Hand-over from the customer visit

The customer packs accessory kits for a large action-camera manufacturer. They want a ready-to-fly, radio-controlled GPS quadcopter with a two-axis camera gimbal, so that owners of that camera can film from the air. Most users will be beginners. The manufacturer holds price talks with our customer every year and brings the returns figures along, so what beginners break most has to be replaceable at home.

What they need:

- **Volume:** 10,000 a year, the same build for several years.
- **Camera:** 59 mm wide, 41 mm high, 21 mm deep, 75 g. Its lens, in one half of the front, must stay free. Its video output goes live to the ground at 5.8 GHz.
- **Picture:** level while the craft leans up to 45° to either side, and able to look from 90° down to 30° up. The gimbal must follow turns of 150° a second. Shaking from the rotors must not show.
- **Flight:** 12 minutes with the camera on board, with charge left to fly home. It must hold its height while leaning 45°, and hold position by satellite and heading by compass.
- **Battery:** 11.1 V lithium packs, because the kit's charger is already settled. Changed by hand, without tools.
- **Mass:** no more than 1.2 kg in the air, camera and battery included.
- **Carrying case:** 320 x 320 x 200 mm inside. The propellers may come off for this; the gimbal stays on.
- **Repairs by the user:** propellers and landing gear, with one screwdriver at most and without opening the body.
- **Lights:** the pilot must be able to read the craft's state from behind.
- **Environment:** outdoors in dry weather, -10 to 50 °C.

They have no preference on how it is built or who makes the pieces.

# The design

**Twelve minutes out of a 320 mm case**

I start with the weight, because everything else follows from it. I budget 980 g for the craft with its battery, and the camera adds 75 g: 1,055 g, or 10.35 N. Each of the four rotors lifts 2.6 N in hover.

The case allows 320 mm. I put the motors on a 246 mm square, which with pods 36.6 mm across gives 283 mm over all. Propellers 196 mm across leave 50 mm between neighbouring tips. Their ideal hover power is 62 W for all four (2.6 N times an induced speed of 6 m/s, times four). Small propellers and motors waste much, so I plan on 200 W from the battery. Twelve minutes then take 40 Wh. With 150 mm propellers the same losses give about 260 W and 52 Wh, which leaves only 8 Wh of a 60 Wh pack for the flight home. The larger propeller stays.

The pack is three-cell, 11.1 V and 5.4 Ah: 60 Wh, so a third is in reserve.

At 10,000 rpm, with a thrust coefficient of 0.108, each propeller gives about 5.4 N. That is 21.6 N together, twice the weight; a 45° lean needs 1.41 times. Hover is near 6,900 rpm and 0.04 N m. Full speed takes about 0.08 N m, just what the motor can give continuously; its peak is 0.12. At 1,100 rpm per volt, 0.12 N m draws 14 A, within the 15 A speed controllers. The motors drive directly. Thrust pulls on a clip under the lower shaft bearing.

**The pack takes the hull, the camera takes the belly**

The pack is 142 x 42 x 25.5 mm. Slung underneath, it would sit where the camera must swing. I lay it lengthwise inside the hull and slide it in through a door in the tail. Its middle ends up 19 mm ahead of the craft's, which moves the centre of mass forward by 5.7 mm (314 g x 19 / 1,055 g), so the front rotors work about 5% harder. I accept that.

For the body I weigh tubes between flat plates against a moulded shell. Tubes carry the load easily, but leave the speed controllers and leads to be housed separately. At this volume two ASA mouldings do it all: they part in a horizontal seam, and each arm is a closed box with its controller inside. ASA stands up to sunlight. If the lower half of an arm carried full thrust alone, 5.4 N at 52 mm on a section modulus of about 60 mm³ makes 5 MPa, and ASA yields at about 40. Flight does not set the 1.5 mm wall; hard landings may, and are to be tested.

The lower shell carries motors, boards, pack, gimbal and legs. The upper one carries only the GPS, so it lifts off with one lead. Nineteen screws enter from below. Slots in the arms let air to the controllers, which dry weather allows.

The door is ASA too, with its latch moulded on as a folded spring. A foam pad ahead of the pack pushes back with about 6 N. Two blocks on the door take this at most 5.5 mm above the hinge, while the latch bites some 30 mm above it, so the latch holds only about 1 N.

**Holding the camera still**

Geared servos would be simple, but 1° of play in the gears is about 15 lines of a 1,080-line picture with a 70° view. I use two brushless motors that drive directly, and balance the load so that they have little to hold.

The pitch motor sits at one end of the camera. With the camera centred on the roll axis, that motor's 26.6 g would hang 39 mm out and take 10 mN m, half of the 20 the roll motor can hold. So I shift both: the camera's middle goes 12.1 mm to the left, the pitch motor's to 27 mm on the right. That is 8.9 against 7.0 mN m, and the arm makes up most of the difference. Slots let the arm slide 1.5 mm each way for trimming. The pitch axis runs through the camera's middle.

Camera and pitch motor have 6.4 x 10⁻⁵ kg m² about the roll axis, and under 10⁻⁴ with their brackets. At 20 mN m they reach 150° a second in about 13 ms. The roll motor's two bearings are 5.5 mm apart and carry a moment of about 48 N mm: 9 N each, or 18 N in the hardest climb.

Roll arm and cradle are 5052 aluminium, stamped and bent in progressive dies. The post behind the roll motor is glass-filled nylon. A silicone strap holds the camera with about 14 N, some 19 times its weight, and passes beside the lens.

All this hangs on four silicone balls between two aluminium plates. The two front balls stand in line, so that the camera's left end can swing up past them. Should the balls pull out, a brass pillar with an 8 mm washer catches the lower plate, whose hole is 6.5 mm.

**Keeping the sensors quiet**

The flight board stands on four foam cushions above the main board. The GPS looks up through the dome, with a copper shield under it. The compass is harder. A pair of 15 A leads 4 mm apart makes 30 µT at 20 mm, over half the earth's field. I put the compass low in the front left leg, some 85 mm below the arm's leads. Even where these spread to 12 mm at the controller, they make no more than about 5 µT there.

Each kind of signal lead has a plug of its own. The motors are wired alike; on the clockwise rotors the red and black phase leads change places. The gimbal's leads hang in loops for both axes.

**What a beginner breaks**

Each propeller is moulded in glass-filled nylon and pressed onto a threaded nut. Red nuts are right-hand and black ones left-hand, so drag tightens each one, and a propeller cannot be screwed onto the wrong motor. They come off by hand. The two landing skids are one moulding, turned round for the other side, with two screws each.

Assembly runs upward from the lower shell: motors, tray, main board and controllers as one harness, flight board, lights, then the lid. The skids, video transmitter and gimbal go on from below, and the propellers, battery and door come last.

**Against the hand-over note**

- Volume: moulded and stamped pieces suit 10,000 a year; whether the bought motors and modules stay available unchanged for several years must be asked of their makers.

- Flight time: met on paper, 40 of 60 Wh at 200 W. The real draw, and the pack at -10 °C, are to be tested.
- Height held at 45°: about 2.1 times the weight against 1.41; to be tested.
- Mass: 1,055 g against 1,200 g by the budget; the pieces have yet to be added up, and the first craft weighed.
- Case: met, 283 x 283 x 176 mm without propellers.
- Camera size: met; the claws stand 41.4 mm apart for its 41 mm, its outer end is open, and the strap stretches over its depth. Free lens: the strap ends only 0.1 mm short of the camera's middle, so it has to sit straight. Only friction keeps it from sliding toward the lens yet, so the claws must get a notch for it; whether a wide-angle lens sees it is to be tested.
- Gimbal travel: met in the air, with 45° of roll to either side and 90° down to 30° up. On the ground the roll axis is only 42 mm up, and a camera rolled past 39° touches the floor, or past 33° at the worst tilt. This stays open: the gimbal board must be made to keep the roll below that until take-off.
- 150° a second: enough torque by the sum above; to be tested.
- Rotor shake in the picture: to be tested, with the hardness of the balls as the adjustment.
- Position and heading: equipment fitted; to be tested in flight.
- Live video: transmitter and camera lead fitted; range to be tested.
- Battery by hand: met. There is no switch, so pulling the plug is the only hard stop, and that takes a hand to the tail, between the rear propellers. Before release the flight board must get a start lock, and a stop command from the remote control that is hard to give by accident, since in flight it drops the craft. The latch spring's life is to be tested.
- Propellers: met. Right skid: met, though the camera's lead has to be taped on again. Left skid: missed in part, because the compass is glued into it and has to be moved across. Before release a clip must replace the glue, so that the compass changes over by hand; it then has to be calibrated again. The model still has the glued compass, and it lacks the start lock and the stop command too.
- Lights: two at the tail, with four LEDs in all, steady or flashing. Their colours aren't in the model yet, and must be chosen to show through the green-tinted lenses; reading them in bright sun is to be tested.
- Heat: controllers, and the pack in its closed bay, at 50 °C to be tested.

design.py (build123d, millimetres) builds the pieces and their assembly, and ends with product, the parts list, where each made piece names the folder of its shop programs. Part 1 of 3:

FILE: design.py
import functools
import math
from bisect import bisect

from build123d import *


# Airframe: +y is forward, +x the craft's right. Both shells have their origin in the middle of the seam.
ROTOR = 123  # each rotor's distance from the middle, along x and along y
REACH = ROTOR * math.sqrt(2)
SEAM = 142  # height of the seam above the floor
WALL = 1.5
ARM_TURNS = (45, 135, 225, 315)  # front right, front left, rear left, rear right
POD_R, POD_UP, POD_DOWN, POD_N = 18.3, 8.3, 7.8, 3
ARM_ROWS = [  # along the arm, half width, height above the seam, depth below it, fullness
    (28, 16, 14, 24, 2.4), (60, 14.3, 13, 20.5, 2.4), (78, 13.4, 12.4, 17, 2.4), (95, 12.6, 12, 13, 2.4), (115, 11.7, 11.4, 10.4, 2.4),
    (140, 10.6, 10.5, 9, 2.4), (149, 11, 10.1, 8.7, 2.5), (156, 12.8, 9.7, 8.4, 2.6), (163, 15.6, 9.2, 8.1, 2.8), (169, 17.7, 8.7, 7.9, 3)]
RECESS = 0.35
BANDS, BAND_W = (122, 132), 6
COLLAR, ROOT_BEAD = (112, 122), (46.7, 49.5)
VENTS, VENT_START, VENT_PITCH = 5, 90.5, 4.5
GILLS, GILL_START, GILL_PITCH = 6, 71, 3.6
BELL_HOLE = 26.3

TAIL, HULL, HULL_LEAN, BELLY = -69, 35.5, 11, -42
NOSE, NOSE_HALF, NOSE_START = 105, 22.5, 58
HULL_PLAN = [(-HULL, TAIL, 7), (HULL, TAIL, 7), (HULL, NOSE_START, 60), (NOSE_HALF, NOSE, 10), (-NOSE_HALF, NOSE, 10), (-HULL, NOSE_START, 60)]
TUB_LEANS, LID_LEANS = [HULL_LEAN, HULL_LEAN, 4, 9, 4, HULL_LEAN], [32, 8, 20, 14, 20, 8]  # of each side, from the tail round
FLANK = [(31, -42), (62, -42, 1), (45, -4, 70), (43.5, 33, 1), (31, 33)]  # the web between the arms; its ends lie inside them
FLANK_DEPTH, FLANK_LEAN = -15, 30
ROOF_ACROSS = (0, 14, 28, 40, 52, 66)
ROOF_ROWS = [  # y, then the height at each of ROOF_ACROSS
    (-76, 7.5, 7.5, 6.5, 4.5, 2, 0), (-60, 11.5, 11.3, 9.5, 7.5, 4.5, 0), (-40, 18, 17, 13.5, 10.5, 7.5, 2.5), (-20, 24.5, 22.5, 17.5, 12.5, 8.5, 3),
    (0, 28.8, 26, 19.5, 13, 8, 3), (20, 29.8, 25.5, 18, 12, 7.5, 3), (40, 26, 21.5, 14.3, 9.5, 6, 2), (60, 19, 15, 8.5, 5, 3, 0), (78, 11, 8, 3.5, 2.6, 2, 0), (109, 1.8, 0, -1, -1, -1, -1)]
PANEL_HALF, PANEL_RISE, SPINE_RISE = 31, 1.8, 2.8
SPINE_ROWS = [(-76, 7), (-20, 5.5), (-5, 7), (10, 12.5), (28, 14.5), (60, 10), (109, 6)]  # y, half width
ROOF_WALL = 1.9
ROOF_RIBS, ROOF_RIB_START, ROOF_RIB_PITCH, ROOF_RIB_X, ROOF_RIB_SWEEP = 4, -19.5, 9, (13.5, 25), -12
EYE_X, EYE_Y, EYE_R, LENS_D = 23, -74, 8.5, 11
EYE_GROOVE = (1.6, 4)  # behind the bezel's face: takes the lens flange and the light board
LENS_FLAT = 5.7  # the lower flat keys the lens in the shell, the upper one takes the gate
HOOD_HALF, HOOD_TOP, HOOD_LEAN = 15.5, 17.5, 26
GRILLE_RIBS, GRILLE_PITCH = 9, 2.7

# Fastening of the shells, all from below: a screw at each pod's tip, and the others
PILOT, CLEAR, WELL, WELL_BOSS = 1.7, 2.5, 4.7, 6.9  # for 2.2 mm thread-forming screws
SCREW_L, LONG_SCREW_L, FLANGE, SPIGOT = 6.5, 9.5, 2, (3.8, 1.7)
ARM_SCREWS = {(83, 0): 3, (153, 6.5): 3.3, (153, -6.5): 3.3, (REACH + 15.2, 0): 3}  # place: plastic under the head
FLANK_SCREWS, NOSE_SCREW, NOSE_FLANGE = [(44, -14), (-44, -14)], (0, NOSE - 4), 3
SPIGOTS, NOSE_PLAY = dict(zip(list(ARM_SCREWS)[::3], (0.3, 0.65))), 0.65  # place: play; the inner ones locate
ARM_PILOTS, FLANK_PILOT, NOSE_PILOT, ESC_PILOTS = (11, 6.8, 6.8, 4), 9, 4.2, (8, 5.9)
LIP_IN, LIP_T, LIP_H, ARM_LIP, NOSE_LIP = WALL + 0.25, 1.1, 1.2, (76, 140), (68, 94)  # the upper shell's lips, which stand inside the lower one's wall
MOTOR_SEAT, MOTOR_FLOOR = -3.5, 1.8
MOTOR_HOLES = [(r * math.cos(math.radians(a)), r * math.sin(math.radians(a))) for r, a in ((8, 45), (9.5, 135), (8, 225), (9.5, 315))]  # 16 x 19 motor pattern
ESC_AT, ESC_SIZE, ESC_Z, ESC_SCREWS = 117, (58, 19, 15.6, 1.2), -2.7, (-19, 3)  # length, inner and outer width, thickness
LEG_AT, LEG_TOP, LEG_SCREW, LEG_PEG = 47.5, -24, 45.6, 50.6
LEG_PILOT, LEG_BOSS = 9.6, 10.8
TRAY_POSTS, TRAY_Z = [(x, y) for x in (-33.5, 33.5) for y in (-13, 13)], -5
CABLE_HOLES, CABLE_HOLE_D = [(-39.5, -24), (39.5, -24), (-39.5, 24)], 7
GPS_Y, GPS_Z, GPS_HOLES = 12, 20, 30

# Battery bay: the door presses the pack forward into a foam pad
BATTERY, BATTERY_REAR, SIDE_PLAY, HEAD_ROOM = (42, 142, 25.5), -52, 0.7, 1.3
RAIL_TOP, RAILS, RAMP = -37.5, (-15, -5, 5, 15), 30  # RAMP: the angle of every lead-in
BAY_HALF, BAY_TOP = BATTERY[0] / 2 + SIDE_PLAY, RAIL_TOP + BATTERY[2] + HEAD_ROOM
GUIDE, GUIDE_TOP, GUIDE_RIBS = (-54, 74), -24, (-41, 0, 30, 62)
PAD, PAD_SQUEEZE, PAD_TOP = (34, 18, 4), 1, -15.5
BAY_FRONT = BATTERY_REAR + BATTERY[1] + PAD[2] - PAD_SQUEEZE

# Door
DOOR_HALF, DOOR_TOP, DOOR_CORNER, DOOR_GAP = 21.6, 30.3, 6, 0.3
HINGE_Z, HINGE_IN, DOOR_HEEL, SILL_GAP, SILL_LIP = -39.7, 2.5, 2, 2.85, (12, 1.7)  # the open door hangs down against the sill's lip
HINGE_Y = TAIL - HINGE_Z * math.tan(math.radians(HULL_LEAN)) + HINGE_IN / math.cos(math.radians(HULL_LEAN))
DOOR_PLANE = Plane((0, HINGE_Y, HINGE_Z), (1, 0, 0), (0, -math.cos(math.radians(HULL_LEAN)), -math.sin(math.radians(HULL_LEAN))))
DOOR_BACK = HINGE_IN - WALL
DOOR_OPEN, LINTEL = 175, -9.85
PIN_D, PIN_L, PIN_X, PIN_PLAY, KNUCKLE_X = 1.5, 12, 13, 0.2, 12.5
PUSHER_Y, PUSHER_WALL = (1.7, 5.5), 1.1  # two hollow blocks just above the hinge bear on the pack
LATCH_HALF, NOTCH_HALF, NOTCH_Y, LIP_OUT, LATCH_BEND = 5.4, 7.2, 20.5, 4.6, 10
LATCH_FILLET = 1.2  # in both folds of the spring
# A stiff lower leg carries the fold high and deep, so that the barb dips under the lintel and clicks in as the door meets its stops
LATCH_INSIDE = [(NOTCH_Y, DOOR_BACK), (24.6, -9.2, LATCH_FILLET), (27.6, -9.2, LATCH_FILLET), (28.2, DOOR_BACK)]  # up the door, out of the door
LATCH_OUTSIDE = [(28.4, LIP_OUT), (29.7, LIP_OUT), (29.9, 0.9), (31.6, 0), (31.6, -0.5), (29, -4.4), (28.6, -10.5, 1.5), (22.6, -10.5, 2), (18.9, -2.2), (18.8, DOOR_BACK), (18.8, 1.9), (NOTCH_Y, 1.9)]

# Skids
SKID_ROWS = [  # y, z, depth along x, width
    (47.5, 124, 14.8, 12.6), (47.5, 118, 14.3, 12.5), (48.3, 111, 13, 12.2), (50, 104, 12.2, 11.8), (54, 95, 12, 11.4), (62, 82, 11.4, 11), (70, 67, 10.4, 10.4),
    (78, 49, 9.2, 9.8), (82, 30, 8.3, 9), (81.5, 15, 8, 8), (77, 6.3, 7.6, 7.4), (68, 3.5, 7.6, 7), (50, 3.5, 7.6, 7), (0, 3.5, 7.6, 7)]
SKID_SPLAY = [(-20, 92.5), (3.5, 90.2), (15, 88.4), (30, 85.2), (49, 79.7), (67, 72.3), (82, 64.8), (95, 55.5), (104, 47.8), (111, 42.8), (118, 39.6), (140, 34)]  # z, x of the inner face
SKID_WALL, SKID_CROWN, SKID_PLATE, SKID_N = 1.7, 2.2, 4.2, 3.4
SKID_RIB_PITCH, SKID_RIB_BACK = 15, 2
COMPASS, COMPASS_BAY, COMPASS_BACK = (12, 5, 2.2), 8, 2.6  # it lies low in the front left leg, far from the motors' current; COMPASS_BAY counts ribs from the runner's middle

# Flight motor and propeller
CAN_D, CAN_Z, STATOR_D, STACK, PROP_SEAT = 25, (4.5, 20.5), 20, 13, 26
SHAFT_D, STUD_D, STUD_FLATS, FLATS_H, STUD_H = 3, 5, 4, 3.5, 10
BEARING_683, BEARING_Z = (3, 7, 3), (1, 17)
HUB_R, HUB_H, HUB_MID, NUT_R, NUT_H, SLEEVE_D, SLEEVE_H = 6.3, 11, 5.5, 4.8, 4.5, 7, 7
NUT_TAP, NUT_DRILL, NUT_CORE, STUD_PITCH, LEAD_IN = 8, 9.2, 4.2, 0.8, 0.3
SLEEVE_PRESS, KNURL_L = 0.04, 5
BLADE_ROWS = [  # radius, chord, pitch angle, thickness, rise, lead of the chord's middle
    (3.5, 9.5, 24, 3, 0.4, 0), (12, 15, 20, 2.5, 0.8, -0.5), (22, 20, 17.5, 2.1, 0.9, -0.5), (34, 21.5, 16, 1.9, 0.9, -0.5), (50, 21, 15, 1.6, 1.1, -0.3),
    (70, 18, 13, 1.3, 1.7, -0.2), (88, 13.5, 9.5, 1.2, 2.6, -0.2), (96, 11.5, 5, 1.15, 4, -0.3)]
BLADE_NOSE, BLADE_TAIL = 0.25, 0.5  # the parting's land on the round nose, and the thinnest trailing edge that the melt fills
CAMBER, TIP_RAKE = 0.04, 4
ROTOR_POSE = (-42, 52, -54, 62)
ROTOR_SENSES = (1, -1, 1, -1)  # in the same order: 1 turns anticlockwise seen from above
NUT_PROFILE = [(SLEEVE_D / 2 - LEAD_IN, -SLEEVE_H), (SLEEVE_D / 2, LEAD_IN - SLEEVE_H), (SLEEVE_D / 2, 0), (NUT_R, 0), (NUT_R, 0.3), (3.2, 2.5, 8), (0.8, NUT_H, 1.6)]

# Boards and what carries them
TRAY_T, TRAY_COLLAR = 1.2, 2
TRAY_REAR, TRAY_RIB_X = -50, 16
TRAY_PLAN = [(-24, TRAY_REAR, 4), (24, TRAY_REAR, 4), (24, -17.5, 3), (37.5, -17.5, 4), (37.5, 17.5, 4), (24, 17.5, 3), (24, 61, 4), (-24, 61, 4), (-24, 17.5, 3), (-37.5, 17.5, 4), (-37.5, -17.5, 4), (-24, -17.5, 3)]
LEAD_D, TIE_AT, TIE = 3.5, (-8, -45), (2.5, 1)  # the tie takes the pull of the battery leads off their solder joints
MAIN_PLAN = [(-32, -36, 3), (32, -36, 3), (32, -17.5, 2), (38, -17.5, 3), (38, 17.5, 3), (32, 17.5, 2), (32, 36, 3), (-32, 36, 3), (-32, 17.5, 2), (-38, 17.5, 3), (-38, -17.5, 3), (-32, -17.5, 2)]
MAIN_T, BOARD_T, SMALL_T, M2_CLEAR = 1.6, 1.2, 1, 2.3
FLIGHT_PLAN = [(-22, -22, 3), (22, -22, 3), (22, 22, 3), (-22, 22, 3)]
CUSHION, CUSHIONS = (8, 8, 10), [(x, y) for x in (-17, 17) for y in (-17, 17)]  # soft foam keeps the rotors' shaking from the gyros
BAROMETER_AT, BAROMETER_CAP = (8, 7.5), (8, 10, 4)
GIMBAL_BOARD_PLAN = [(-19, -19, 2), (19, -19, 2), (19, 27, 2), (-19, 27, 2)]
LIGHT_BOARD_D, GYRO_SIZE, GYRO_AT, TAPE_T = 13, (22, 10), (-5.5, -3.5), 1.5
GPS_SIZE, SHIELD_SIZE, SHIELD_T, FILM_T, FEED_RELIEF = 36, 42, 0.3, 0.5, 4
RECEIVER, RECEIVER_AT = (18, 20, 5), (12.5, 49)

# Video link
VTX_HOLES, VTX_PLAN = [(x, y) for x in (-18, 18) for y in (-52, -30)], [(-22.5, -55, 1), (22.5, -55, 1), (22.5, -27, 1), (-22.5, -27, 1)]
STANDOFF = 5
SMA_AT, SMA_D = (-24, -41, SEAM + BELLY - STANDOFF), 6.35  # SMA, 1/4-36
STALK = [(-33.5, -41, 95), (-40, -40.5, 94.7), (-48, -37.5, 91.5), (-56, -32.5, 84.5), (-64, -27.5, 75.5), (-72, -25, 67)]
CAP_AXIS, CAP_D, CAP_H = (-0.69, 0.1, -0.72), 33, 14
PLUG_AT = (65, 27.5, 0)

# Where the leads meet the boards, in each board's own x and y
ARM_FEED = (37, 3.5)  # main board: along each arm and to each side of it
BATTERY_PADS, FLIGHT_FEED, VIDEO_FEED = [(-12, -31), (-4, -31)], (-30, 2), [(27.5, y) for y in (-7, -3.5, 0, 3.5)]
ESC_FEED, ESC_PHASES = (-26, 6.2), (18, 5)
FLIGHT_SIDE, FLIGHT_END = 10.5, 10.5
GIMBAL_SOCKETS, GIMBAL_FEED, GYRO_SOCKET = (-7.8, 0, 7.3), 11.7, -3  # roll motor, pitch motor, tilt signal
VOLTS, MOTOR_AMPS = 11.1, 15

# Gimbal
MOUNT_Y, MOUNT_HOLES = -4.5, [(x, y) for x in (-15, 15) for y in (-14, 14)]
INSERTS = VTX_HOLES + [(x, MOUNT_Y + y) for x, y in MOUNT_HOLES]
PLATE_T, DAMPER_GAP, DAMPER_NECK = 1.5, 6, 7
TONGUE_X = 7  # the front dampers stand in line, so that the camera's left end can swing up past them
DAMPERS, PLATE_HOLES = [(-26, -22), (26, -22), (TONGUE_X, 10), (TONGUE_X, 26)], [at for at in MOUNT_HOLES if at[0] > 0 or at[1] < 0]
TOP_PLATE_Z = SEAM + BELLY - 2 * STANDOFF - SMALL_T - PLATE_T
LOW_PLATE_Z = TOP_PLATE_Z - DAMPER_GAP - PLATE_T
PLATE_EAR = [(13, -19, 4), (19.5, -28.5, 5), (32.5, -28.5, 6.4), (32.5, -15.5, 6), (20, -10, 4)]
PLATE_TONGUE = [(TONGUE_X + 6.5, 32.5, 6.4), (TONGUE_X - 6.5, 32.5, 6.4), (TONGUE_X - 6.5, 4, 8)]
KEEPER_AT, KEEPER_L, KEEPER_HOLE, KEEPER_WASHER = (0, -7), 10, 6.5, (2.7, 8, 0.8)  # hangs free through the low plate, and catches it if the dampers pull out
POST_Y, ROLL_Z, PITCH_Y, ROLL = -39, 42, 12, 30
POST_FOOT, POST_HALF, POST_FLOOR, POST_SINK = 3, 4.8, 2.2, (1.5, 0.9)
HANGER_D, HANGER_FLAT, HANGER_L, COLLAR_D, COLLAR_H, HANGER_SPIGOT, HANGER_SPIGOT_D = 7, 2.4, 23.5, 9.5, 1.5, 1.3, 6
HANGER_Y = POST_Y + POST_FLOOR + HANGER_FLAT
POST_TOP, POST_GAP = LOW_PLATE_Z - COLLAR_H - ROLL_Z - 0.1, HANGER_D / 2 + 0.1
WASHER = (3.2, 9, 0.8)  # ISO 7093, M3
HANGER_SCREWS, HANGER_TAP, HANGER_DRILL = [(0.8, -9), (-0.8, -19.5)], 5.4, 6.4
GIMBAL_MOTOR_D, GIMBAL_MOTOR_H, GIMBAL_HOLES = 25, 15, [(x, y) for x in (-4, 4) for y in (-4, 4)]
GIMBAL_BEARING_Z, GIMBAL_SHAFT_BORE = (2.5, 8), 1.5  # a clip under the lower bearing keeps the bell on
ROLL_FACE = POST_Y + POST_FOOT + GIMBAL_MOTOR_H
PITCH_FACE = 19.5  # far enough out for the pitch motor to balance the 75 g camera in roll
ARM_T, ARM_HALF, ARM_KNEE = 2, 8, 24
ARM_TRIM = 1.5  # slots let the arm slide this far each way, to balance other cameras
ARM_SLANT = (PITCH_FACE + GIMBAL_MOTOR_H - ARM_T - ARM_KNEE) * math.sqrt(2)
ARM_EYE = PITCH_Y - ROLL_FACE - 2 * ARM_T - ARM_SLANT / math.sqrt(2)
ARM_BAR = [(ARM_KNEE, ARM_HALF), (12, ARM_HALF, 3), (5, 10, 6), (-5, 10, 6), (-12, 6, 3), (-19, 6, 2), (-19, -6, 2), (-12, -6, 3), (-5, -10, 6), (5, -10, 6), (12, -ARM_HALF, 3), (ARM_KNEE, -ARM_HALF)]
ARM_END = [(0, -ARM_HALF), (5, -ARM_HALF, 5), (ARM_EYE - 6, -12.5, 12), (ARM_EYE + 12.5, -12.5, 12.4), (ARM_EYE + 12.5, 12.5, 12.4), (ARM_EYE - 6, 12.5, 12), (5, ARM_HALF, 5), (0, ARM_HALF)]
MOTOR_FACE_HOLES = [(x, y, M2_CLEAR) for x, y in GIMBAL_HOLES] + [(0, 0, 3)]
CAMERA = (59, 41, 21)
CRADLE_T, CLAW_W, CHEEK_W, WAFER_H = 1.5, 7, 16, 0.6  # the camera's end lies on the flat heads of the cheek's screws
CRADLE_BACK, CHEEK_X, CLAW_Y = CRADLE_T + CAMERA[2] / 2, 2 * CRADLE_T - PITCH_FACE, CAMERA[1] / 2 + 0.2 - CRADLE_T
CAMERA_X = CHEEK_X - CRADLE_T + WAFER_H + CAMERA[0] / 2
STRAP_X, HOOK_X, STRAP_W, STRAP_T, STRAP_GRIP, CLAW_L = 9, -9, 6, 2.5, 0.15, 9  # the strap crosses the camera 3 mm from its middle, just clear of its lens
CLAW_IN, CLAW_OUT, CRADLE_END = STRAP_X - CLAW_W / 2, STRAP_X + CLAW_W / 2, 21
CHEEK = [(0, -CHEEK_W / 2), (17.5, -CHEEK_W / 2, 4), (17.5, CHEEK_W / 2, 4), (0, CHEEK_W / 2)]
CLAW, WIDE_CLAW = ([(0, -w / 2), (CLAW_L, -w / 2, 1.5), (CLAW_L, w / 2, 1.5), (0, w / 2)] for w in (CLAW_W, CRADLE_END - CLAW_IN))  # the outer claw is wide enough to carry the strap too
CRADLE_EDGES = [  # the back's outline from each flange to the next, and that flange: its root, the way it leaves, its outline
    ([(HOOK_X - CLAW_W / 2, -CHEEK_W / 2, 2)], (HOOK_X, -CLAW_Y), (0, -1), CLAW),
    ([(HOOK_X + CLAW_W / 2, -9, 2), (CLAW_IN, -9, 2)], ((CLAW_IN + CRADLE_END) / 2, -CLAW_Y), (0, -1), WIDE_CLAW),
    ([(CRADLE_END, 7, 3), (15.5, CLAW_Y - 1.6, 2), (CLAW_OUT, CLAW_Y - 1.6, 0.8)], (STRAP_X, CLAW_Y), (0, 1), CLAW),
    ([(CLAW_IN, 16, 2), (-5, 3.5, 2), (CHEEK_X + 4.5, 3.5, 2), (CHEEK_X + 1.5, CHEEK_W / 2, 1)], (CHEEK_X, 0), (-1, 0), CHEEK)]
CRADLE_WINDOWS = [[(18.5, 2, 1), (18.5, 6.5, 2), (14, 15, 0.8), (12, 15, 0.8), (12, 2, 1)], [(7, 2, 0.8), (7, 14, 0.8), (-3, 2, 0.8)]]


def along(rows, x):
    """The row at x, on smooth curves through the rows that never overshoot them."""
    k = min(max(bisect([r[0] for r in rows], x) - 1, 0), len(rows) - 2)
    rate = lambda i, c: (rows[i + 1][c] - rows[i][c]) / (rows[i + 1][0] - rows[i][0])
    def slope(i, c):
        p, q = rate(max(i - 1, 0), c), rate(min(i, len(rows) - 2), c)
        return 2 * p * q / (p + q) if p * q > 0 else 0
    h = rows[k + 1][0] - rows[k][0]
    t = (x - rows[k][0]) / h
    return [(1 + 2 * t) * (1 - t) ** 2 * rows[k][c] + t * (1 - t) ** 2 * h * slope(k, c) + t * t * (3 - 2 * t) * rows[k + 1][c] + t * t * (t - 1) * h * slope(k + 1, c) for c in range(1, len(rows[0]))]


def spline(points):
    return Edge.make_spline([Vector(p) for p in points], parameters=list(range(len(points))))


def arch(half, high, n, place):
    """Points over half a rounded section, n = 2 an ellipse and 4 nearly square; place turns (across, up) into a point."""
    turns = [math.pi * k / 16 for k in range(17)]
    reach = [(abs(math.cos(t)) ** n + abs(math.sin(t)) ** n) ** (-1 / n) for t in turns]
    return [Vector(place(half * r * math.cos(t), high * r * math.sin(t))) for t, r in zip(turns, reach)]


def lofted(arches):
    """A smooth solid through arches, closed underneath and at both ends."""
    skin = Face.make_surface_from_array_of_points(arches, tol=0.02, min_deg=3, max_deg=3)
    left, right = (skin.edges().sort_by_distance(arches[len(arches) // 2][k])[0] for k in (0, -1))
    ends = [e for e in skin.edges() if e not in (left, right)]
    caps = [Face(Wire([e, Edge.make_line(e @ 1, e @ 0)])) for e in ends]
    solid = Solid(Shell([skin, Face.make_surface_from_curves(left, right.reversed()), *caps]))
    return solid if solid.volume > 0 else solid.fix()


def outline(corners, z=0):
    """A closed wire through corners (x, y) or (x, y, radius)."""
    edges, ends = [], []
    for before, corner, after in zip([corners[-1], *corners], corners, [*corners[1:], corners[0]]):
        p = Vector(*corner[:2], z)
        a, b = ((Vector(*q[:2], z) - p).normalized() for q in (before, after))
        r, half = corner[2] if len(corner) > 2 else 0, math.radians(a.get_angle(b)) / 2
        ends.append((p + a * (r / math.tan(half)), p + (a + b).normalized() * (r / math.sin(half) - r) if r else None, p + b * (r / math.tan(half))))
    for (start, middle, end), following in zip(ends, [*ends[1:], ends[0]]):
        if middle is not None:
            edges.append(Edge.make_three_point_arc(start, middle, end))
        edges.append(Edge.make_line(end, following[0]))
    return Wire(edges)


def inset(corners, by, shrink=0):
    """Corners, which run anticlockwise, with each side moved in by its amount, and radii less by shrink."""
    by, moved = by if isinstance(by, list) else [by] * len(corners), []
    for k, corner in enumerate(corners):
        a, b = ((Vector(q[:2]) - Vector(p[:2])).normalized() for p, q in ((corners[k - 1], corner), (corner, corners[(k + 1) % len(corners)])))
        p = Vector(corner[:2]) + (b * by[k - 1] - a * by[k]) / a.cross(b).Z
        moved.append((p.X, p.Y, *(r - shrink for r in corner[2:])))
    return moved


def drafted(corners, z0, z1, lean, shrink=0):
    """A prism on corners at z0 whose sides lean in toward z1, where its radii are less by shrink; lean is one angle, or one for each side."""
    leans = lean if isinstance(lean, list) else [lean] * len(corners)
    return Solid.make_loft([outline(corners, z0), outline(inset(corners, [abs(z1 - z0) * math.tan(math.radians(a)) for a in leans], shrink), z1)], ruled=True)


def oblong(x0, x1, y0, y1, *radius):
    x0, x1, y0, y1 = *sorted((x0, x1)), *sorted((y0, y1))
    return [(x0, y0, *radius), (x1, y0, *radius), (x1, y1, *radius), (x0, y1, *radius)]


def strip(a, b, width, *radius):
    a, b = Vector(a), Vector(b)
    side = Vector(0, 0, 1).cross(b - a).normalized() * (width / 2)
    return [(p.X, p.Y, *radius) for p in (a - side, b - side, b + side, a + side)]


def flipped(corners, sx=1, sy=1):
    return [(sx * c[0], sy * c[1], *c[2:]) for c in corners][::sx * sy]


def block(x0, x1, y0, y1, z0, z1):
    return Solid.make_box(abs(x1 - x0), abs(y1 - y0), abs(z1 - z0), Plane((min(x0, x1), min(y0, y1), min(z0, z1))))


def pin(at, d, z0, z1, lean=0.5):
    """A boss or core pin, d across at z0, that narrows toward z1."""
    plane = Plane((*at, z0), z_dir=(0, 0, z1 - z0))
    return Solid.make_cone(d / 2, d / 2 - abs(z1 - z0) * math.tan(math.radians(lean)), abs(z1 - z0), plane) if lean else Solid.make_cylinder(d / 2, abs(z1 - z0), plane)


def rib(x, thickness, profile, foot):
    """A drafted rib along y. profile: (y, z) of its free edge, from end to end; foot: the z of its root."""
    def side(sx):
        points = [*profile, (profile[-1][0] + 0.1, foot), (profile[0][0] - 0.1, foot)]
        high = max(abs(z - foot) for _, z in profile)
        return Wire.make_polygon([(x + sx * (thickness / 2 + (high - abs(z - foot)) * math.tan(math.radians(1))), y, z) for y, z in points])
    return Solid.make_loft([side(-1), side(1)], ruled=True)


def turned(profile, plane=Plane.XY):
    """A solid of revolution about the plane's z from (radius, z) or (radius, z, corner radius)."""
    return plane * Solid.revolve(Plane.XZ * Face(outline(profile)), 360, Axis.Z)


def tapped(d, core, thread, drilled, plane):
    """A blind tapped hole along the plane's z, with the point of its 140 degree drill."""
    return turned([(0, 0), (d / 2 + LEAD_IN, 0), (d / 2, LEAD_IN), (d / 2, thread), (core / 2, thread), (core / 2, drilled), (0, drilled + core / 2 * math.tan(math.radians(20)))], plane)


def bent(plane, width, thickness, angle):
    """A bend, one thickness in radius, that starts along the plane's y and folds up; and the plane of what follows it."""
    axis = Axis(plane.from_local_coords((0, 0, 2 * thickness)), -plane.y_dir)
    start = Face(Wire.make_polygon([plane.from_local_coords((0, y, z)) for y, z in oblong(-width / 2, width / 2, 0, thickness)]))
    turn = lambda v: v.rotate(Axis((0, 0, 0), axis.direction), angle)
    return Solid.revolve(start, angle, axis), Plane(axis.position + turn(plane.origin - axis.position), turn(plane.x_dir), turn(plane.z_dir))


def flat(corners, thickness, holes=(), windows=(), plane=Plane.XY):
    """A plate with round holes (x, y, d) and windows."""
    with BuildPart() as plate:
        with BuildSketch():
            add(Face(outline(corners)))
            for x, y, d in holes:
                with Locations((x, y)):
                    Circle(d / 2, mode=Mode.SUBTRACT)
            for window in windows:
                add(Face(outline(window)), mode=Mode.SUBTRACT)
        extrude(amount=thickness, dir=(0, 0, 1))
    return plate.part.solid().transform_shape(plane.reverse_transform)


def beyond_seam(side):
    return block(-250, 250, -250, 250, 0, side * 80)


def on_arms(points):
    return [tuple(Vector(p).rotate(Axis.Z, turn))[:2] for turn in ARM_TURNS for p in points]


@functools.cache
def arm_body(side, wider=0, higher=None):
    """One arm with its pod along +x, above (1) or below (-1) the seam, grown by wider and higher."""
    higher, root = wider if higher is None else higher, 2  # the sections start root beyond the seam, which gives them draft
    radius, high = POD_R + wider, (POD_UP if side > 0 else POD_DOWN) + higher + root
    rows = [(s, half, (up if side > 0 else down) + higher + root, n) for s, half, up, down, n in ARM_ROWS] + [(REACH, POD_R, high, POD_N), (REACH + 1, POD_R, high, POD_N)]
    sections = []
    for k in range(31):
        s = REACH - (REACH - rows[0][0]) * (1 - k / 30) * (1 - 0.35 * k / 30)
        half, tall, n = along(rows, s)
        sections.append((s, half + wider * math.hypot(1, along(rows, s + 0.5)[0] - along(rows, s - 0.5)[0]), tall, n))
    for angle in range(10, 81, 10):
        out = math.sin(math.radians(angle))
        sections.append((REACH + radius * out, radius * math.cos(math.radians(angle)), high * (1 - out ** POD_N) ** (1 / POD_N), POD_N - out ** 2 * 0.3))
    body = lofted([arch(half, tall, n, lambda w, z: (s, w, side * (z - root))) for s, half, tall, n in sections])
    return (body & beyond_seam(side)).solid()


def sunk(side, masks, depth=RECESS):
    """What a shallow recess takes off an arm inside the masks."""
    return [s for mask in masks for s in mask.cut(arm_body(side, -depth)).solids()]


def band_masks(side):
    return [drafted(oblong(s, s + BAND_W, -20, 20), -side, side * 16, -1) for s in BANDS]


@functools.cache
def upper_arm():
    panel = [(83, 20), (83.5, 9.5, 2), (87.5, 5.6, 3), (111, 5, 1.5), (111.5, 20)]
    with BuildPart() as arm:
        add(arm_body(1))
        add(arm_body(1, 0.7) & drafted([(29, -13), (58, -12.6), (100, 0, 1.2), (58, 12.6), (29, 13)], 3, 20, 2))  # pointed plate at the root
        add(arm_body(1, 0.35, 1.4) & drafted(oblong(COLLAR[0], COLLAR[1] + 0.6, -20, 20), -1, 16, [0, 9, 0, 9]))  # collar
        add(sunk(1, band_masks(1)), mode=Mode.SUBTRACT)
        add(sunk(1, [drafted(flipped(panel, 1, sy), 1, 16, -1) for sy in (1, -1)]), mode=Mode.SUBTRACT)  # vent panels
        add(sunk(1, [pin((151, w), 4, 2, 16, -2) for w in (-4, 4)]), mode=Mode.SUBTRACT)  # dimples over the neck screws
    return arm.part


@functools.cache
def lower_arm():
    panel = [(66, 20), (67, 13.2), (78, 9.6, 2), (96, 8.6, 2), (97, 20)]
    gills = [drafted(strip((GILL_START + GILL_PITCH * k - 4, 15.5), (GILL_START + GILL_PITCH * k + 11, 7), 1), -18.5, -2, -0.5) for k in range(GILLS)]
    mask = drafted(panel, -3, -17.5, -1).cut(*gills)
    with BuildPart() as arm:
        add(arm_body(-1))
        add(sunk(-1, band_masks(-1)), mode=Mode.SUBTRACT)
        add(sunk(-1, [*mask.solids(), *mask.mirror(Plane.XZ).solids()]), mode=Mode.SUBTRACT)  # ribbed panels
    return arm.part


def roof_height(x, y):
    step = lambda inside, blend: (1 + math.tanh(inside / blend)) / 2
    heights = along(ROOF_ROWS, y)
    across = [(-ROOF_ACROSS[1], heights[1]), *zip(ROOF_ACROSS, heights)]
    return along(across, abs(x))[0] + PANEL_RISE * step(PANEL_HALF - abs(x), 1.3) + SPINE_RISE * step(along(SPINE_ROWS, y)[0] - abs(x), 1.9)


@functools.cache
def roof(lift=0):
    """All that lies under the dome, with its raised panels and spine."""
    if lift:
        return roof().moved(Pos(0, 0, lift))
    sections = []
    for y in range(ROOF_ROWS[0][0], ROOF_ROWS[-1][0] + 1, 5):
        top = [(x, y, roof_height(x, y)) for x in range(-ROOF_ACROSS[-1], ROOF_ACROSS[-1] + 1, 2)]
        rim = [top[-1], (ROOF_ACROSS[-1], y, -10), (-ROOF_ACROSS[-1], y, -10), top[0]]
        sections.append(Wire([spline(top), *(Edge.make_line(p, q) for p, q in zip(rim, rim[1:]))]))
    return Solid.make_loft(sections)


def eye_plane(sx):
    """z runs forward from the face of a status light."""
    return Plane((sx * EYE_X, EYE_Y, 0), (0, 0, -1), (0, 1, 0))


def bezel(sx, side):
    return turned([(0, 0), (LENS_D / 2 + 0.9, 0), (EYE_R - 0.5, 1.2, 1.5), (EYE_R + 0.2, 4, 3), (EYE_R + 0.5, 15), (0, 15)], eye_plane(sx).rotated((0, 90 * side - 90, 0))) & beyond_seam(side)


def eye_room(sx, side):
    bore, (front, back) = LENS_D / 2 + 0.1, EYE_GROOVE
    profile = [(0, -1.4), (bore, -1), (bore, front - 0.05), (6.7, front), (6.7, back), (bore, back + 0.05), (bore, back + 1.4), (7, back + 1.6), (7.4, 16.5), (0, 16.5)]
    return turned(profile, eye_plane(sx).rotated((0, 90 * side - 90, 0))) & beyond_seam(side)


def brow(sx, wall):
    """The pointed ridge above a status light."""
    rows = [(-72.4 + 1.8 * wall, 6.2, 3, 8.5), (-64.5 + wall, 7.6, 6.5, 15.4), (-39 - 6 * wall, 7, 10, 17.6 - wall / 5)]  # y, half width and height of the eaves, height of the ridge
    side = lambda half, eaves: [(half + 0.8 - wall, 0), (half - wall, eaves - 0.6 * wall, 5 - 2 * wall)]
    gable = lambda y, half, eaves, ridge: Plane.XZ.offset(-y) * Pos(sx * EYE_X, 0) * outline([*side(half, eaves), (0, ridge - 1.5 * wall, 2.4 - wall), *flipped(side(half, eaves), -1, 1)])
    return Solid.make_loft([gable(*r) for r in rows], ruled=True)


def hood(wall):
    side = [(HOOD_HALF - wall, 0), (HOOD_HALF - 1.5 - wall, HOOD_TOP - wall, 7 - wall)]
    tunnel = Solid.extrude(Plane.XZ.offset(30) * Face(outline(side + flipped(side, -1, 1))), (0, TAIL, 0))
    body = (tunnel & drafted(inset(oblong(-20, 20, TAIL - 0.3, -38), [1.12 * wall, 0, 1.3 * wall, 0]), 0, HOOD_TOP + 0.5 - wall, [HOOD_LEAN, 0, 40, 0])).solid()
    face = body.faces().sort_by(Axis.Y)[0]
    return body if wall else body.fillet(2, [e for e in face.edges() if e.center().Z > 1])


def grille():
    """Raised ribs on the hood's sloping face."""
    slope = Plane((0, TAIL - 0.3, 0), (1, 0, 0), (0, -math.cos(math.radians(HOOD_LEAN)), math.sin(math.radians(HOOD_LEAN))))
    places = [(k - (GRILLE_RIBS - 1) / 2) * GRILLE_PITCH for k in range(GRILLE_RIBS)]
    return [slope * drafted(oblong(x - 1, x + 1, 1.8, 16.5 - (x / 7.5) ** 2), -0.2, 0.7, [65 - HOOD_LEAN + 28, 25, 25, 25]) for x in places]


def flanks(wall, z, lean):
    side = wall / math.cos(math.radians(lean))
    right = drafted(inset(FLANK, [wall, side, side, wall, -wall]), 0, z, [2, lean, lean, 2, -30])
    return right, right.mirror(Plane.YZ)


def fuselage_top(wall):
    hull = drafted(inset(HULL_PLAN, [1.15 * wall, *[wall] * 5], wall), 0, 40, LID_LEANS)
    plan = hull.fuse(*flanks(wall, 30, 11))
    return plan & roof(-ROOF_WALL if wall else 0)


def roof_ribs():
    ends = [((ROOF_RIB_X[0], ROOF_RIB_START + ROOF_RIB_PITCH * k), (ROOF_RIB_X[1], ROOF_RIB_START + ROOF_RIB_PITCH * k + ROOF_RIB_SWEEP)) for k in range(ROOF_RIBS)]
    ribs = []
    for a, b in ends:
        spots = [Vector(a) + (Vector(b) - Vector(a)) * (k / 8) for k in range(9)]
        side = Vector(0, 0, 1).cross(spots[1] - spots[0]).normalized()
        sizes = (0.45, 0.9, 1, 1, 1, 1, 1, 0.9, 0.45)
        place = lambda p: lambda w, z: (*tuple(q := p + side * w)[:2], roof_height(q.X, q.Y) - 0.7 + z)
        ribs.append(lofted([arch(1.9 * size, 0.7 + 1.1 * size, 2, place(p)) for p, size in zip(spots, sizes)]))
    return ribs + [rib.mirror(Plane.YZ) for rib in ribs]


def upper_openings():
    """Vent slots and the holes round the motors, as the steel that forms them."""
    slot = lambda s, half, z: outline([(s - half / 2.6, 7.9 - z / 18), (s + half / 2.6, 7.9 - z / 18), (s + half, 9.2), (s + half, 16), (s - half, 16), (s - half, 9.2)], z)
    vents = [Solid.make_loft([slot(VENT_START + VENT_PITCH * k, half, z) for half, z in ((0.55, 3), (1, 4.8), (1.55, 15))], ruled=True) for k in range(VENTS)]
    one = [*vents, *(v.mirror(Plane.XZ) for v in vents), pin((REACH, 0), BELL_HOLE, 3.5, 14, -3)]
    return [s.rotate(Axis.Z, turn) for turn in ARM_TURNS for s in one]


@functools.cache
def upper_outside():
    with BuildPart() as skin:
        add(fuselage_top(0))
        add(roof_ribs())
        add([upper_arm().rotate(Axis.Z, turn) for turn in ARM_TURNS])
        bead = arm_body(1, 1.5) & drafted(oblong(*ROOT_BEAD, -10, 10, 0.8), 6, 18, 2)
        add([bead.rotate(Axis.Z, turn) for turn in ARM_TURNS[:2]])  # across the roots of the front arms
        add(hood(0))
        add(grille())
        add([bezel(sx, 1) for sx in (1, -1)])
        add([brow(sx, 0) for sx in (1, -1)])
        add(upper_openings(), mode=Mode.SUBTRACT)
    return skin.part


def gps_holes():
    return [(x, GPS_Y + y) for x in (-GPS_HOLES / 2, GPS_HOLES / 2) for y in (-GPS_HOLES / 2, GPS_HOLES / 2)]


def lip_lines():
    """Where the lips run: a plane on the seam's outer edge, with x along it and y inward, and the length."""
    arm = [Vector(s, -along(ARM_ROWS, s)[0]) for s in ARM_LIP]
    nose = [Vector(HULL - (HULL - NOSE_HALF) * (y - NOSE_START) / (NOSE - NOSE_START), y) for y in NOSE_LIP]
    edges = [[p.rotate(Axis.Z, turn) for p in ends] for turn in ARM_TURNS for ends in (arm, [Vector(p.X, -p.Y) for p in arm[::-1]])]
    edges += [nose, [Vector(-p.X, p.Y) for p in nose[::-1]]]
    return [(Plane(a, b - a, (0, 0, 1)), (b - a).length) for a, b in edges]


@functools.cache
def upper_room():
    """The hollow of the upper shell, less its bosses and ribs."""
    root, *neck, tip = ARM_SCREWS
    with BuildPart() as arm:
        add(arm_body(1, -WALL))
        add([pin(at, 5, 0, 14, -1) for at in (root, tip)] + [pin(at, 5.2, 0, 14, -1) for at in neck], mode=Mode.SUBTRACT)
        add([drafted(oblong(s - 0.45, s + 0.45, -16, 16), z, 15, -0.5) for s, z in ((root[0], 7), (117, 7.5), (142, 7))], mode=Mode.SUBTRACT)  # cross ribs
        add([pin(at, PILOT, 0, depth) for at, depth in zip(ARM_SCREWS, ARM_PILOTS)])
        add(pin((REACH, 0), BELL_HOLE + 0.2, 0, 3.6))  # keeps the tip's boss off the turning can
    with BuildPart() as room:
        add(fuselage_top(WALL))
        add([arm.part.rotate(Axis.Z, turn) for turn in ARM_TURNS])
        add(hood(WALL))
        add([eye_room(sx, 1) for sx in (1, -1)])
        add([brow(sx, WALL) for sx in (1, -1)])
        add([plane * drafted(oblong(0, length, -1, LIP_IN + LIP_T), 0, 12, [0, -1, -3, -1]) for plane, length in lip_lines()], mode=Mode.SUBTRACT)  # carry the lips
        add([pin(at, 5, 0, 12, -1) for at in FLANK_SCREWS] + [pin(NOSE_SCREW, 5.4, 0, 12, -1)] + [pin(at, 4.6, GPS_Z, 36, -1) for at in gps_holes()], mode=Mode.SUBTRACT)
        add([pin(at, PILOT, 0, FLANK_PILOT) for at in FLANK_SCREWS] + [pin(NOSE_SCREW, PILOT, 0, NOSE_PILOT)] + [pin(at, PILOT, GPS_Z, GPS_Z + 5.7) for at in gps_holes()])
        add(upper_openings(), mode=Mode.SUBTRACT)
    return room.part


def shell_spigots():
    """Spigots and lips set the upper shell on the lower one."""
    spigots = [pin(at, SPIGOT[0], 0, -SPIGOT[1], 2).cut(pin(at, PILOT + 0.06, 0, -2, -1)).solid() for at in [*on_arms(SPIGOTS), NOSE_SCREW]]
    return spigots + [plane * drafted(oblong(0, length, LIP_IN, LIP_IN + LIP_T), 0, -LIP_H, [8, 10, 1, 10]) for plane, length in lip_lines()]


def make_upper_shell():
    with BuildPart() as shell:
        add(upper_outside())
        add(upper_room(), mode=Mode.SUBTRACT)
        add(shell_spigots())
    return shell.part


def fuselage_bottom(wall):
    tub = drafted(inset(HULL_PLAN, 1.02 * wall, wall), 0, BELLY + wall, TUB_LEANS, 2)
    tub = tub.fillet(2.5 - wall, tub.faces().sort_by(Axis.Z)[0].edges())
    s, r = LEG_AT * math.sqrt(2), 7.7 - 0.85 * wall
    socket = drafted(oblong(s - r - 0.3, s + r + 0.3, -r, r, r - 0.2), LEG_TOP + wall, -9 + wall / 2, [-12, -30, -12, -36])
    gusset = drafted(inset(oblong(24, LEG_SCREW, LEG_AT - 6, LEG_AT + 3), wall), LEG_TOP + wall, -5 + wall / 2, [-25, -3, -3, -3])  # from the socket to the hull
    gussets = [g.rotate(Axis.Z, turn) for g in (gusset, gusset.mirror(Plane.YZ)) for turn in (0, 180)]
    return tub, flanks(wall, FLANK_DEPTH + wall, FLANK_LEAN), [socket.rotate(Axis.Z, turn) for turn in ARM_TURNS] + gussets


def leg_holes(x):
    return [(sx * x, sy * LEG_AT) for sx in (1, -1) for sy in (1, -1)]


def motor_holes():
    return [(REACH + x, y) for x, y in MOTOR_HOLES]


def door_stops(depth, face):
    return [drafted(oblong(sx * 9, sx * 15, y := TAIL - BAY_TOP * math.tan(math.radians(HULL_LEAN)) + face, y + depth), BAY_TOP, -7.5, [-HULL_LEAN, 0, 1, 0]) for sx in (1, -1)]


def notch(x, width, z0, z1):
    """A screw well on the x axis that is open outward."""
    r = width / 2
    return drafted([(x - r, -r, r - 0.05), (x + 6, -r), (x + 6, r), (x - r, r, r - 0.05)], z0, z1, -0.75)


def lower_openings():
    """Door opening, screw wells and holes, as the steel that forms them from below."""
    half, sill = DOOR_HALF + DOOR_GAP, HINGE_Y + SILL_GAP
    front = Plane.XZ.offset(-sill - 1) * Face(outline([(-half - 0.35, -50), (half + 0.35, -50), (half, LINTEL, DOOR_CORNER + DOOR_GAP), (-half, LINTEL, DOOR_CORNER + DOOR_GAP)]))
    doorway = Solid.extrude(front, (0, -20, 0)) & drafted(oblong(-30, 30, -90, sill + 0.45), -50, 0, 3)
    doorway = doorway.cut(*door_stops(14, WALL + 0.08))
    well = lambda at, d, z: pin(at, d, z, -30, -0.75)
    *inner, ((tip, _), deep) = ARM_SCREWS.items()
    one = [notch(tip, WELL, -deep, -12), *(well(at, WELL, -flange) for at, flange in inner), *(pin(at, CLEAR, 0, -4, -0.5) for at in ARM_SCREWS)]
    one += [well(at, 6.1, MOTOR_SEAT - MOTOR_FLOOR) for at in motor_holes()] + [pin(at, 3.3, MOTOR_SEAT, MOTOR_SEAT - MOTOR_FLOOR - 0.5, -0.5) for at in motor_holes()]
    steel = [s.rotate(Axis.Z, turn) for turn in ARM_TURNS for s in one]
    steel += [well(at, WELL, -FLANGE) for at in FLANK_SCREWS] + [pin(at, CLEAR, 0, -FLANGE - 0.5, -0.5) for at in FLANK_SCREWS]
    steel += [notch(NOSE_SCREW[1], WELL, -NOSE_FLANGE, BELLY - 1).rotate(Axis.Z, 90), pin(NOSE_SCREW, CLEAR, 0, -4, -0.5)]
    steel += [pin(at, 2.3, LEG_TOP, LEG_TOP + LEG_PILOT) for at in leg_holes(LEG_SCREW)] + [pin(at, 2.9, LEG_TOP, LEG_TOP + 2.6) for at in leg_holes(LEG_PEG)]
    steel += [pin(at, CABLE_HOLE_D - 0.4, -7, -26, -3) for at in CABLE_HOLES] + [pin(at, 3, BELLY, BELLY + 3.6, 0) for at in INSERTS]
    return [*doorway.solids(), *steel]


def hinge_pins():
    return [Solid.make_cylinder((PIN_D + PIN_PLAY) / 2, 60, Plane((sx * DOOR_HALF, HINGE_Y, HINGE_Z), z_dir=(sx, 0, 0))) for sx in (1, -1)]


@functools.cache
def lower_outside():
    tub, webs, sockets = fuselage_bottom(0)
    with BuildPart() as skin:
        add([tub, *webs])
        add([lower_arm().rotate(Axis.Z, turn) for turn in ARM_TURNS])
        add(sockets)
        add([bezel(sx, -1) for sx in (1, -1)])
        add(drafted(oblong(-SILL_LIP[0], SILL_LIP[0], HINGE_Y + 2, HINGE_Y + SILL_GAP + WALL), BELLY + 0.5, BELLY - SILL_LIP[1], 2))  # the sill's lip
        add(pin((0, 0), 4.6, BELLY + 0.5, BELLY - SILL_LIP[1], 3))  # what is left of the sprue
        add(DOOR_PLANE * Pos(0, DOOR_TOP + DOOR_GAP, HINGE_IN + 44.45) * Rot(0, 90, 0) * Solid.make_sphere(45), mode=Mode.SUBTRACT)  # finger scoop over the latch
        add(lower_openings(), mode=Mode.SUBTRACT)
    return skin.part

@functools.cache
def lower_room():
    """The hollow of the lower shell, less its bosses, rails and ribs."""
    tub, webs, sockets = fuselage_bottom(WALL)
    posts, root = [(ESC_AT + s, 0) for s in ESC_SCREWS], list(ARM_SCREWS)[0]
    with BuildPart() as arm:
        add(arm_body(-1, -WALL))
        add([pin(at, WELL_BOSS, 0, -20, -0.75) for at in ARM_SCREWS] + [pin(at, 8.6, MOTOR_SEAT, -9, -1) for at in motor_holes()], mode=Mode.SUBTRACT)
        add([pin(at, 4.4, ESC_Z, -15, -1) for at in posts], mode=Mode.SUBTRACT)
        add([drafted(oblong(s - 0.45, s + 0.45, -16, 16), z, -19, -0.5) for s, z in ((root[0], -8), (posts[0][0], -7), (posts[1][0], -6.5), (138, -6))], mode=Mode.SUBTRACT)  # cross ribs
        add([pin(at, PILOT, ESC_Z, ESC_Z - depth) for at, depth in zip(posts, ESC_PILOTS)] + [pin(at, SPIGOT[0] + play, 0, -SPIGOT[1], 2) for at, play in SPIGOTS.items()])
    floor, sill, (rear, front), ramp = BELLY + WALL, HINGE_Y + SILL_GAP, GUIDE, math.tan(math.radians(RAMP))
    flare = [(BAY_HALF + 2, rear), (BAY_HALF + 3, rear), (BAY_HALF + 1, rear + 8), (BAY_HALF + 1, front), (BAY_HALF, front), (BAY_HALF, rear + 8)]
    leg_webs = lambda x, y: [drafted(strip((x - dx, y - dy), (x + dx, y + dy), 1), LEG_TOP + 7, LEG_TOP, -1) for dx, dy in ((14, 0), (0, 15))]
    root_bosses = [pin(root, WELL_BOSS, 0, -20, -0.75).rotate(Axis.Z, turn) for turn in ARM_TURNS]
    with BuildPart() as room:
        add([tub, *webs])
        add([arm.part.rotate(Axis.Z, turn) for turn in ARM_TURNS])
        add([socket.cut(*root_bosses) for socket in sockets])  # the legs' sockets stop at the screw wells
        add([eye_room(sx, -1) for sx in (1, -1)])
        add([drafted(oblong(x - 5, x + 5, EYE_Y + 1, EYE_Y + EYE_GROOVE[1] - SMALL_T - 0.25), -LENS_FLAT - 0.1, -8, -2) for x in (EYE_X, -EYE_X)], mode=Mode.SUBTRACT)  # keys for the lenses
        add([pin(at, WELL_BOSS, 0, -16, -0.75) for at in FLANK_SCREWS] + [pin(at, 4.6, TRAY_Z, -26, -0.75) for at in TRAY_POSTS], mode=Mode.SUBTRACT)
        add(notch(NOSE_SCREW[1], WELL + 2.6, 0, BELLY).rotate(Axis.Z, 90), mode=Mode.SUBTRACT)  # boss of the nose's screw
        add([pin(at, 6, LEG_TOP + LEG_BOSS, LEG_TOP, -1) for at in leg_holes(LEG_SCREW)] + [pin(at, 6, RAIL_TOP, BELLY, -1) for at in INSERTS], mode=Mode.SUBTRACT)
        add([web for at in leg_holes(LEG_SCREW) for web in leg_webs(*at)], mode=Mode.SUBTRACT)  # tie each leg's boss to its socket's walls
        add([rib(x, 1.1, [(sill, floor), (sill + (RAIL_TOP - floor) / ramp, RAIL_TOP), (BAY_FRONT + 0.5, RAIL_TOP)], BELLY) for x in RAILS], mode=Mode.SUBTRACT)  # rails under the pack
        add([drafted(flipped(flare, sx), GUIDE_TOP, BELLY, -0.5) for sx in (1, -1)], mode=Mode.SUBTRACT)  # side walls with a flared mouth
        add([drafted(oblong(sx * (BAY_HALF + 0.5), sx * 36, y - 0.45, y + 0.45), GUIDE_TOP, BELLY, -0.5) for sx in (1, -1) for y in GUIDE_RIBS], mode=Mode.SUBTRACT)  # their buttresses
        add(drafted(oblong(-30, 30, BAY_FRONT, BAY_FRONT + 1), PAD_TOP, BELLY, -0.5), mode=Mode.SUBTRACT)  # front wall, which carries the pad
        add([drafted(oblong(x - 0.45, x + 0.45, BAY_FRONT + 0.5, NOSE), PAD_TOP - 1, BELLY, -0.5) for x in (-12, 0, 12)], mode=Mode.SUBTRACT)  # its buttresses
        add([drafted(oblong(sx * (DOOR_HALF + 0.1), sx * 30, -63, HINGE_Y + 2.2), HINGE_Z + 2.1, BELLY, -1) for sx in (1, -1)], mode=Mode.SUBTRACT)  # hinge lugs
        add(door_stops(2, WALL - 0.5), mode=Mode.SUBTRACT)
        add([pin(at, PILOT, TRAY_Z, TRAY_Z - 5.5) for at in TRAY_POSTS] + [pin(NOSE_SCREW, SPIGOT[0] + NOSE_PLAY, 0, -SPIGOT[1], 2)])
        add(lower_openings(), mode=Mode.SUBTRACT)
    return room.part


def make_lower_shell():
    with BuildPart() as shell:
        add(lower_outside())
        add(lower_room(), mode=Mode.SUBTRACT)
        add(hinge_pins(), mode=Mode.SUBTRACT)
    return shell.part


def latch_wedge():
    """The width of the latch spring, which narrows both ways from the door's back."""
    with BuildPart() as wedge:
        with BuildSketch(Plane.XZ):
            side = [(LATCH_HALF - 0.6, -11), (LATCH_HALF, DOOR_BACK), (LATCH_HALF - 0.2, LIP_OUT - 0.1, 2.5)]
            add(Face(outline(side + flipped(side, -1, 1))))
        extrude(amount=40, both=True)
    return wedge.part


def across_door(profile):
    return Solid.extrude(Plane.YZ.offset(-10) * Face(outline(profile)), (20, 0, 0)) & latch_wedge()


def pusher(sx, wall=0):
    """A block on the door's back that ends flat on the pack; with wall, its hollow, which is open to the side."""
    (low, high), lean = PUSHER_Y, math.radians(HULL_LEAN)
    tip = lambda y: (HINGE_Y - BATTERY_REAR - y * math.sin(lean)) / math.cos(lean) + wall
    profile = [(low + wall, DOOR_BACK - wall / 4), (low + wall + 0.1, tip(low + wall), 0.4), (high - wall - 0.1, tip(high - wall), 0.4), (high - wall, DOOR_BACK - wall / 4)]
    if wall:
        return Solid.make_loft([Plane.YZ.offset(sx * x) * outline(inset(profile, by)) for x, by in ((KNUCKLE_X + wall, 0.1), (DOOR_HALF + 4, -0.1))], ruled=True)
    return Solid.make_loft([Wire.make_polygon([(sx * (x + slope * (DOOR_BACK - z)), y, z) for y, z, *_ in profile]) for x, slope in ((KNUCKLE_X, 0.02), (DOOR_HALF, -0.02))], ruled=True)


def knuckle_pins():
    """The pins' seats run right through, so that a punch drives the pins on inward to free the door."""
    return [Solid.make_cylinder(PIN_D / 2 - 0.01, 40, Plane((sx * (KNUCKLE_X - 1), 0, 0), z_dir=(sx, 0, 0))) for sx in (1, -1)]


def make_door():
    """Origin on the hinge line; y runs up the door, z out of it."""
    with BuildPart() as door:
        with BuildSketch(Plane.XY.offset(DOOR_BACK)):
            add(Face(outline([(-DOOR_HALF, -DOOR_HEEL), (DOOR_HALF, -DOOR_HEEL), (DOOR_HALF, DOOR_TOP, DOOR_CORNER), (-DOOR_HALF, DOOR_TOP, DOOR_CORNER)])))
            with Locations((0, NOTCH_Y + 10)):
                Rectangle(2 * NOTCH_HALF, 20, mode=Mode.SUBTRACT)
        extrude(amount=WALL)
        fillet(door.edges().group_by(Axis.Y)[0].sort_by(Axis.Z)[-1], WALL - 0.1)  # the heel turns past the sill
        for sx in (1, -1):  # knuckles
            lug = Solid.extrude(Plane.YZ.offset(sx * KNUCKLE_X) * Face(outline([(-1.9, DOOR_BACK), (-1.8, -1.9, 1.7), (1.8, -1.9, 1.7), (1.9, DOOR_BACK)])), (sx * (DOOR_HALF - KNUCKLE_X), 0, 0))
            add([lug, pusher(sx)])
            add(pusher(sx, PUSHER_WALL), mode=Mode.SUBTRACT)
        add(across_door(LATCH_INSIDE + LATCH_OUTSIDE))  # folded spring with its barb and finger lip
        add(knuckle_pins(), mode=Mode.SUBTRACT)
    return door.part


def skid_path():
    """A function for the station at any distance from one leg's top along the runner to the other: (y, z, depth, width, unit normal y, z); and the whole length."""
    run = [0]
    for a, b in zip(SKID_ROWS, SKID_ROWS[1:]):
        run.append(run[-1] + math.dist(a[:2], b[:2]))
    rows = [(s, *r) for s, r in zip(run, SKID_ROWS)]
    def station(s):
        y, z, depth, width = along(rows, min(s, 2 * run[-1] - s))
        return (y if s < run[-1] else -y), z, depth, width
    def framed(s):
        a, b = station(s - 1.5), station(s + 1.5)
        step = math.dist(a[:2], b[:2])
        return (*station(s), (a[1] - b[1]) / step, (b[0] - a[0]) / step)
    return framed, 2 * run[-1]


def skid_section(s, wall=0, crown=0, root=1.5):
    y, z, depth, width, ny, nz = skid_path()[0](s)
    return arch(width / 2 - wall, depth - crown + root, SKID_N, lambda w, u: (along(SKID_SPLAY, z + w * nz)[0] + u - root, y + w * ny, z + w * nz))


@functools.cache
def skid_body(wall=0, crown=0):
    length = skid_path()[1]
    return lofted([skid_section(length * k / 70, wall, crown, 1.5 + wall / 2) for k in range(71)])


def outboard(shift=0):
    """All that lies outboard of the skid's inner face."""
    curve = [(along(SKID_SPLAY, z)[0] + shift, -110, z) for z in range(-20, 141, 5)]
    rim = [curve[-1], (120, -110, curve[-1][2]), (120, -110, curve[0][2]), curve[0]]
    return Solid.extrude(Face(Wire([spline(curve), *(Edge.make_line(p, q) for p, q in zip(rim, rim[1:]))])), (0, 220, 0))


def compass_seat(sy):
    """The plane of the compass's seat in the right skid's front (1) or rear (-1) leg; x runs along the leg, z inboard."""
    framed, length = skid_path()
    ends = [framed(length / 2 - sy * k * SKID_RIB_PITCH)[:2] for k in (COMPASS_BAY, COMPASS_BAY + 1)]
    a, b = (Vector(along(SKID_SPLAY, z)[0] + COMPASS_BACK, y, z) for y, z in ends)
    return Plane((a + b) / 2, b - a, (b - a).cross(Vector(1, 0, 0)).cross(a - b))


@functools.cache
def skid_room():
    """The channel in the skid's inner side, less its ribs."""
    framed, length = skid_path()
    count = int((length / 2 - 30) / SKID_RIB_PITCH)
    ribs = []
    for k in range(-count, count + 1):
        y, z, depth, width, ny, nz = framed(length / 2 + k * SKID_RIB_PITCH)
        ribs.append(Plane((along(SKID_SPLAY, z)[0] + SKID_RIB_BACK, y, z), (0, ny, nz), (1, 0, 0)) * drafted(oblong(-6, 6, -0.5, 0.5), 0, 16, -0.75))
    for seat in (compass_seat(1), compass_seat(-1)):
        half = SKID_RIB_PITCH / 2 / math.hypot(seat.x_dir.Y, seat.x_dir.Z)
        ribs.append(Solid.make_loft([Pos(out, 0, 0) * (seat * outline(oblong(-half, half, -w, w))) for out, w in ((0, 0.6), (12, 0.75))], ruled=True))
    top = SEAM + LEG_TOP - SKID_PLATE
    with BuildPart() as room:
        add(skid_body(SKID_WALL, SKID_CROWN))
        split(bisect_by=Plane((LEG_SCREW, 0, top), z_dir=(math.tan(math.radians(0.6)), 0, 1)), keep=Keep.BOTTOM)
        add(ribs, mode=Mode.SUBTRACT)
    return room.part


def skid_pegs():
    return [pin((LEG_PEG, sy * LEG_AT), 2.6, SEAM + LEG_TOP, SEAM + LEG_TOP + 2, 3) for sy in (1, -1)]


def skid_holes():
    return [pin((LEG_SCREW, sy * LEG_AT), 3.3, SEAM + LEG_TOP, SEAM + LEG_TOP - SKID_PLATE - 0.3, 0.5) for sy in (1, -1)]


@functools.cache
def make_skid():
    """The right skid in its place; the left one is the same piece, turned round."""
    with BuildPart() as skid:
        add(skid_body())
        split(bisect_by=Plane.XY.offset(SEAM + LEG_TOP), keep=Keep.BOTTOM)
        add(outboard(), mode=Mode.INTERSECT)
        add(skid_room(), mode=Mode.SUBTRACT)
        add(skid_pegs())
        add(skid_holes(), mode=Mode.SUBTRACT)
        split(bisect_by=Plane.XZ)
        mirror(about=Plane.XZ)  # both legs alike
    return skid.part


def make_cable_tape():
    """Holds the camera's lead in the right rear leg."""
    start = skid_path()[1] - 37
    band = lambda out, past: lofted([skid_section(start - past + (12 + 2 * past) * k / 5, -out, -out, out) for k in range(6)])
    with BuildPart() as tape:
        add(band(0.3, 0))
        add(band(0.04, 1), mode=Mode.SUBTRACT)
    return tape.part


def blade_line(r, hand, lift, start=0, end=1):
    """Points across a blade at radius r from trailing to leading edge: lift 1 its top, -1 its underside, 0 its middle."""
    chord, angle, thick, rise, lead = along(BLADE_ROWS, r)
    slope, points = math.radians(angle), []
    for k in range(13):
        u = start + (end - start) * (1 - (1 - k / 12) ** 2 if lift else k / 12)  # closer together round the nose
        belly, edge = 4 * u * (1 - u), BLADE_TAIL + (BLADE_NOSE - BLADE_TAIL) * u
        half = (edge + (thick - edge) * math.sqrt(belly)) / 2 / math.cos(slope) if lift else 0
        points.append((r + TIP_RAKE * (0.5 - u) * (r / BLADE_ROWS[-1][0]) ** 4, hand * (lead + (u - 0.5) * chord * math.cos(slope)), HUB_MID + rise + (u - 0.5) * chord * math.sin(slope) + CAMBER * chord * (belly - 0.5) + lift * half))
    return points


def blade_stations():
    return [BLADE_ROWS[0][0] + (BLADE_ROWS[-1][0] - BLADE_ROWS[0][0]) * k / 16 for k in range(17)]


def sleeve_room():
    r, floor = (SLEEVE_D - SLEEVE_PRESS) / 2, HUB_H - SLEEVE_H - 0.3
    return turned([(0, floor), (r, floor), (r, HUB_H - LEAD_IN), (r + LEAD_IN, HUB_H), (0, HUB_H)])


@functools.cache
def propeller(hand):
    """hand 1 turns anticlockwise seen from above, -1 clockwise."""
    sections = []
    for r in blade_stations():
        top, under = blade_line(r, hand, 1), blade_line(r, hand, -1)[::-1]
        sections.append(Wire([spline(top), Edge.make_line(top[-1], under[0]), spline(under), Edge.make_line(under[-1], top[0])]))
    blade = Solid.make_loft(sections)
    with BuildPart() as prop:
        add(turned([(0, 0), (HUB_R - 0.3, 0), (HUB_R, HUB_MID), (HUB_R - 0.15, 8.6, 4), (NUT_R, HUB_H), (0, HUB_H)]).rotate(Axis.Z, 90))
        add([blade, blade.rotate(Axis.Z, 180)])
        add(sleeve_room(), mode=Mode.SUBTRACT)  # seat of the nut's knurled sleeve
        with BuildSketch():  # round, so that it spins onto the shaft
            Circle(STUD_D / 2 + 0.1)
        extrude(amount=HUB_H, mode=Mode.SUBTRACT)
    return prop.part


def make_propeller_ccw():
    return propeller(1)


def make_propeller_cw():
    return propeller(-1)
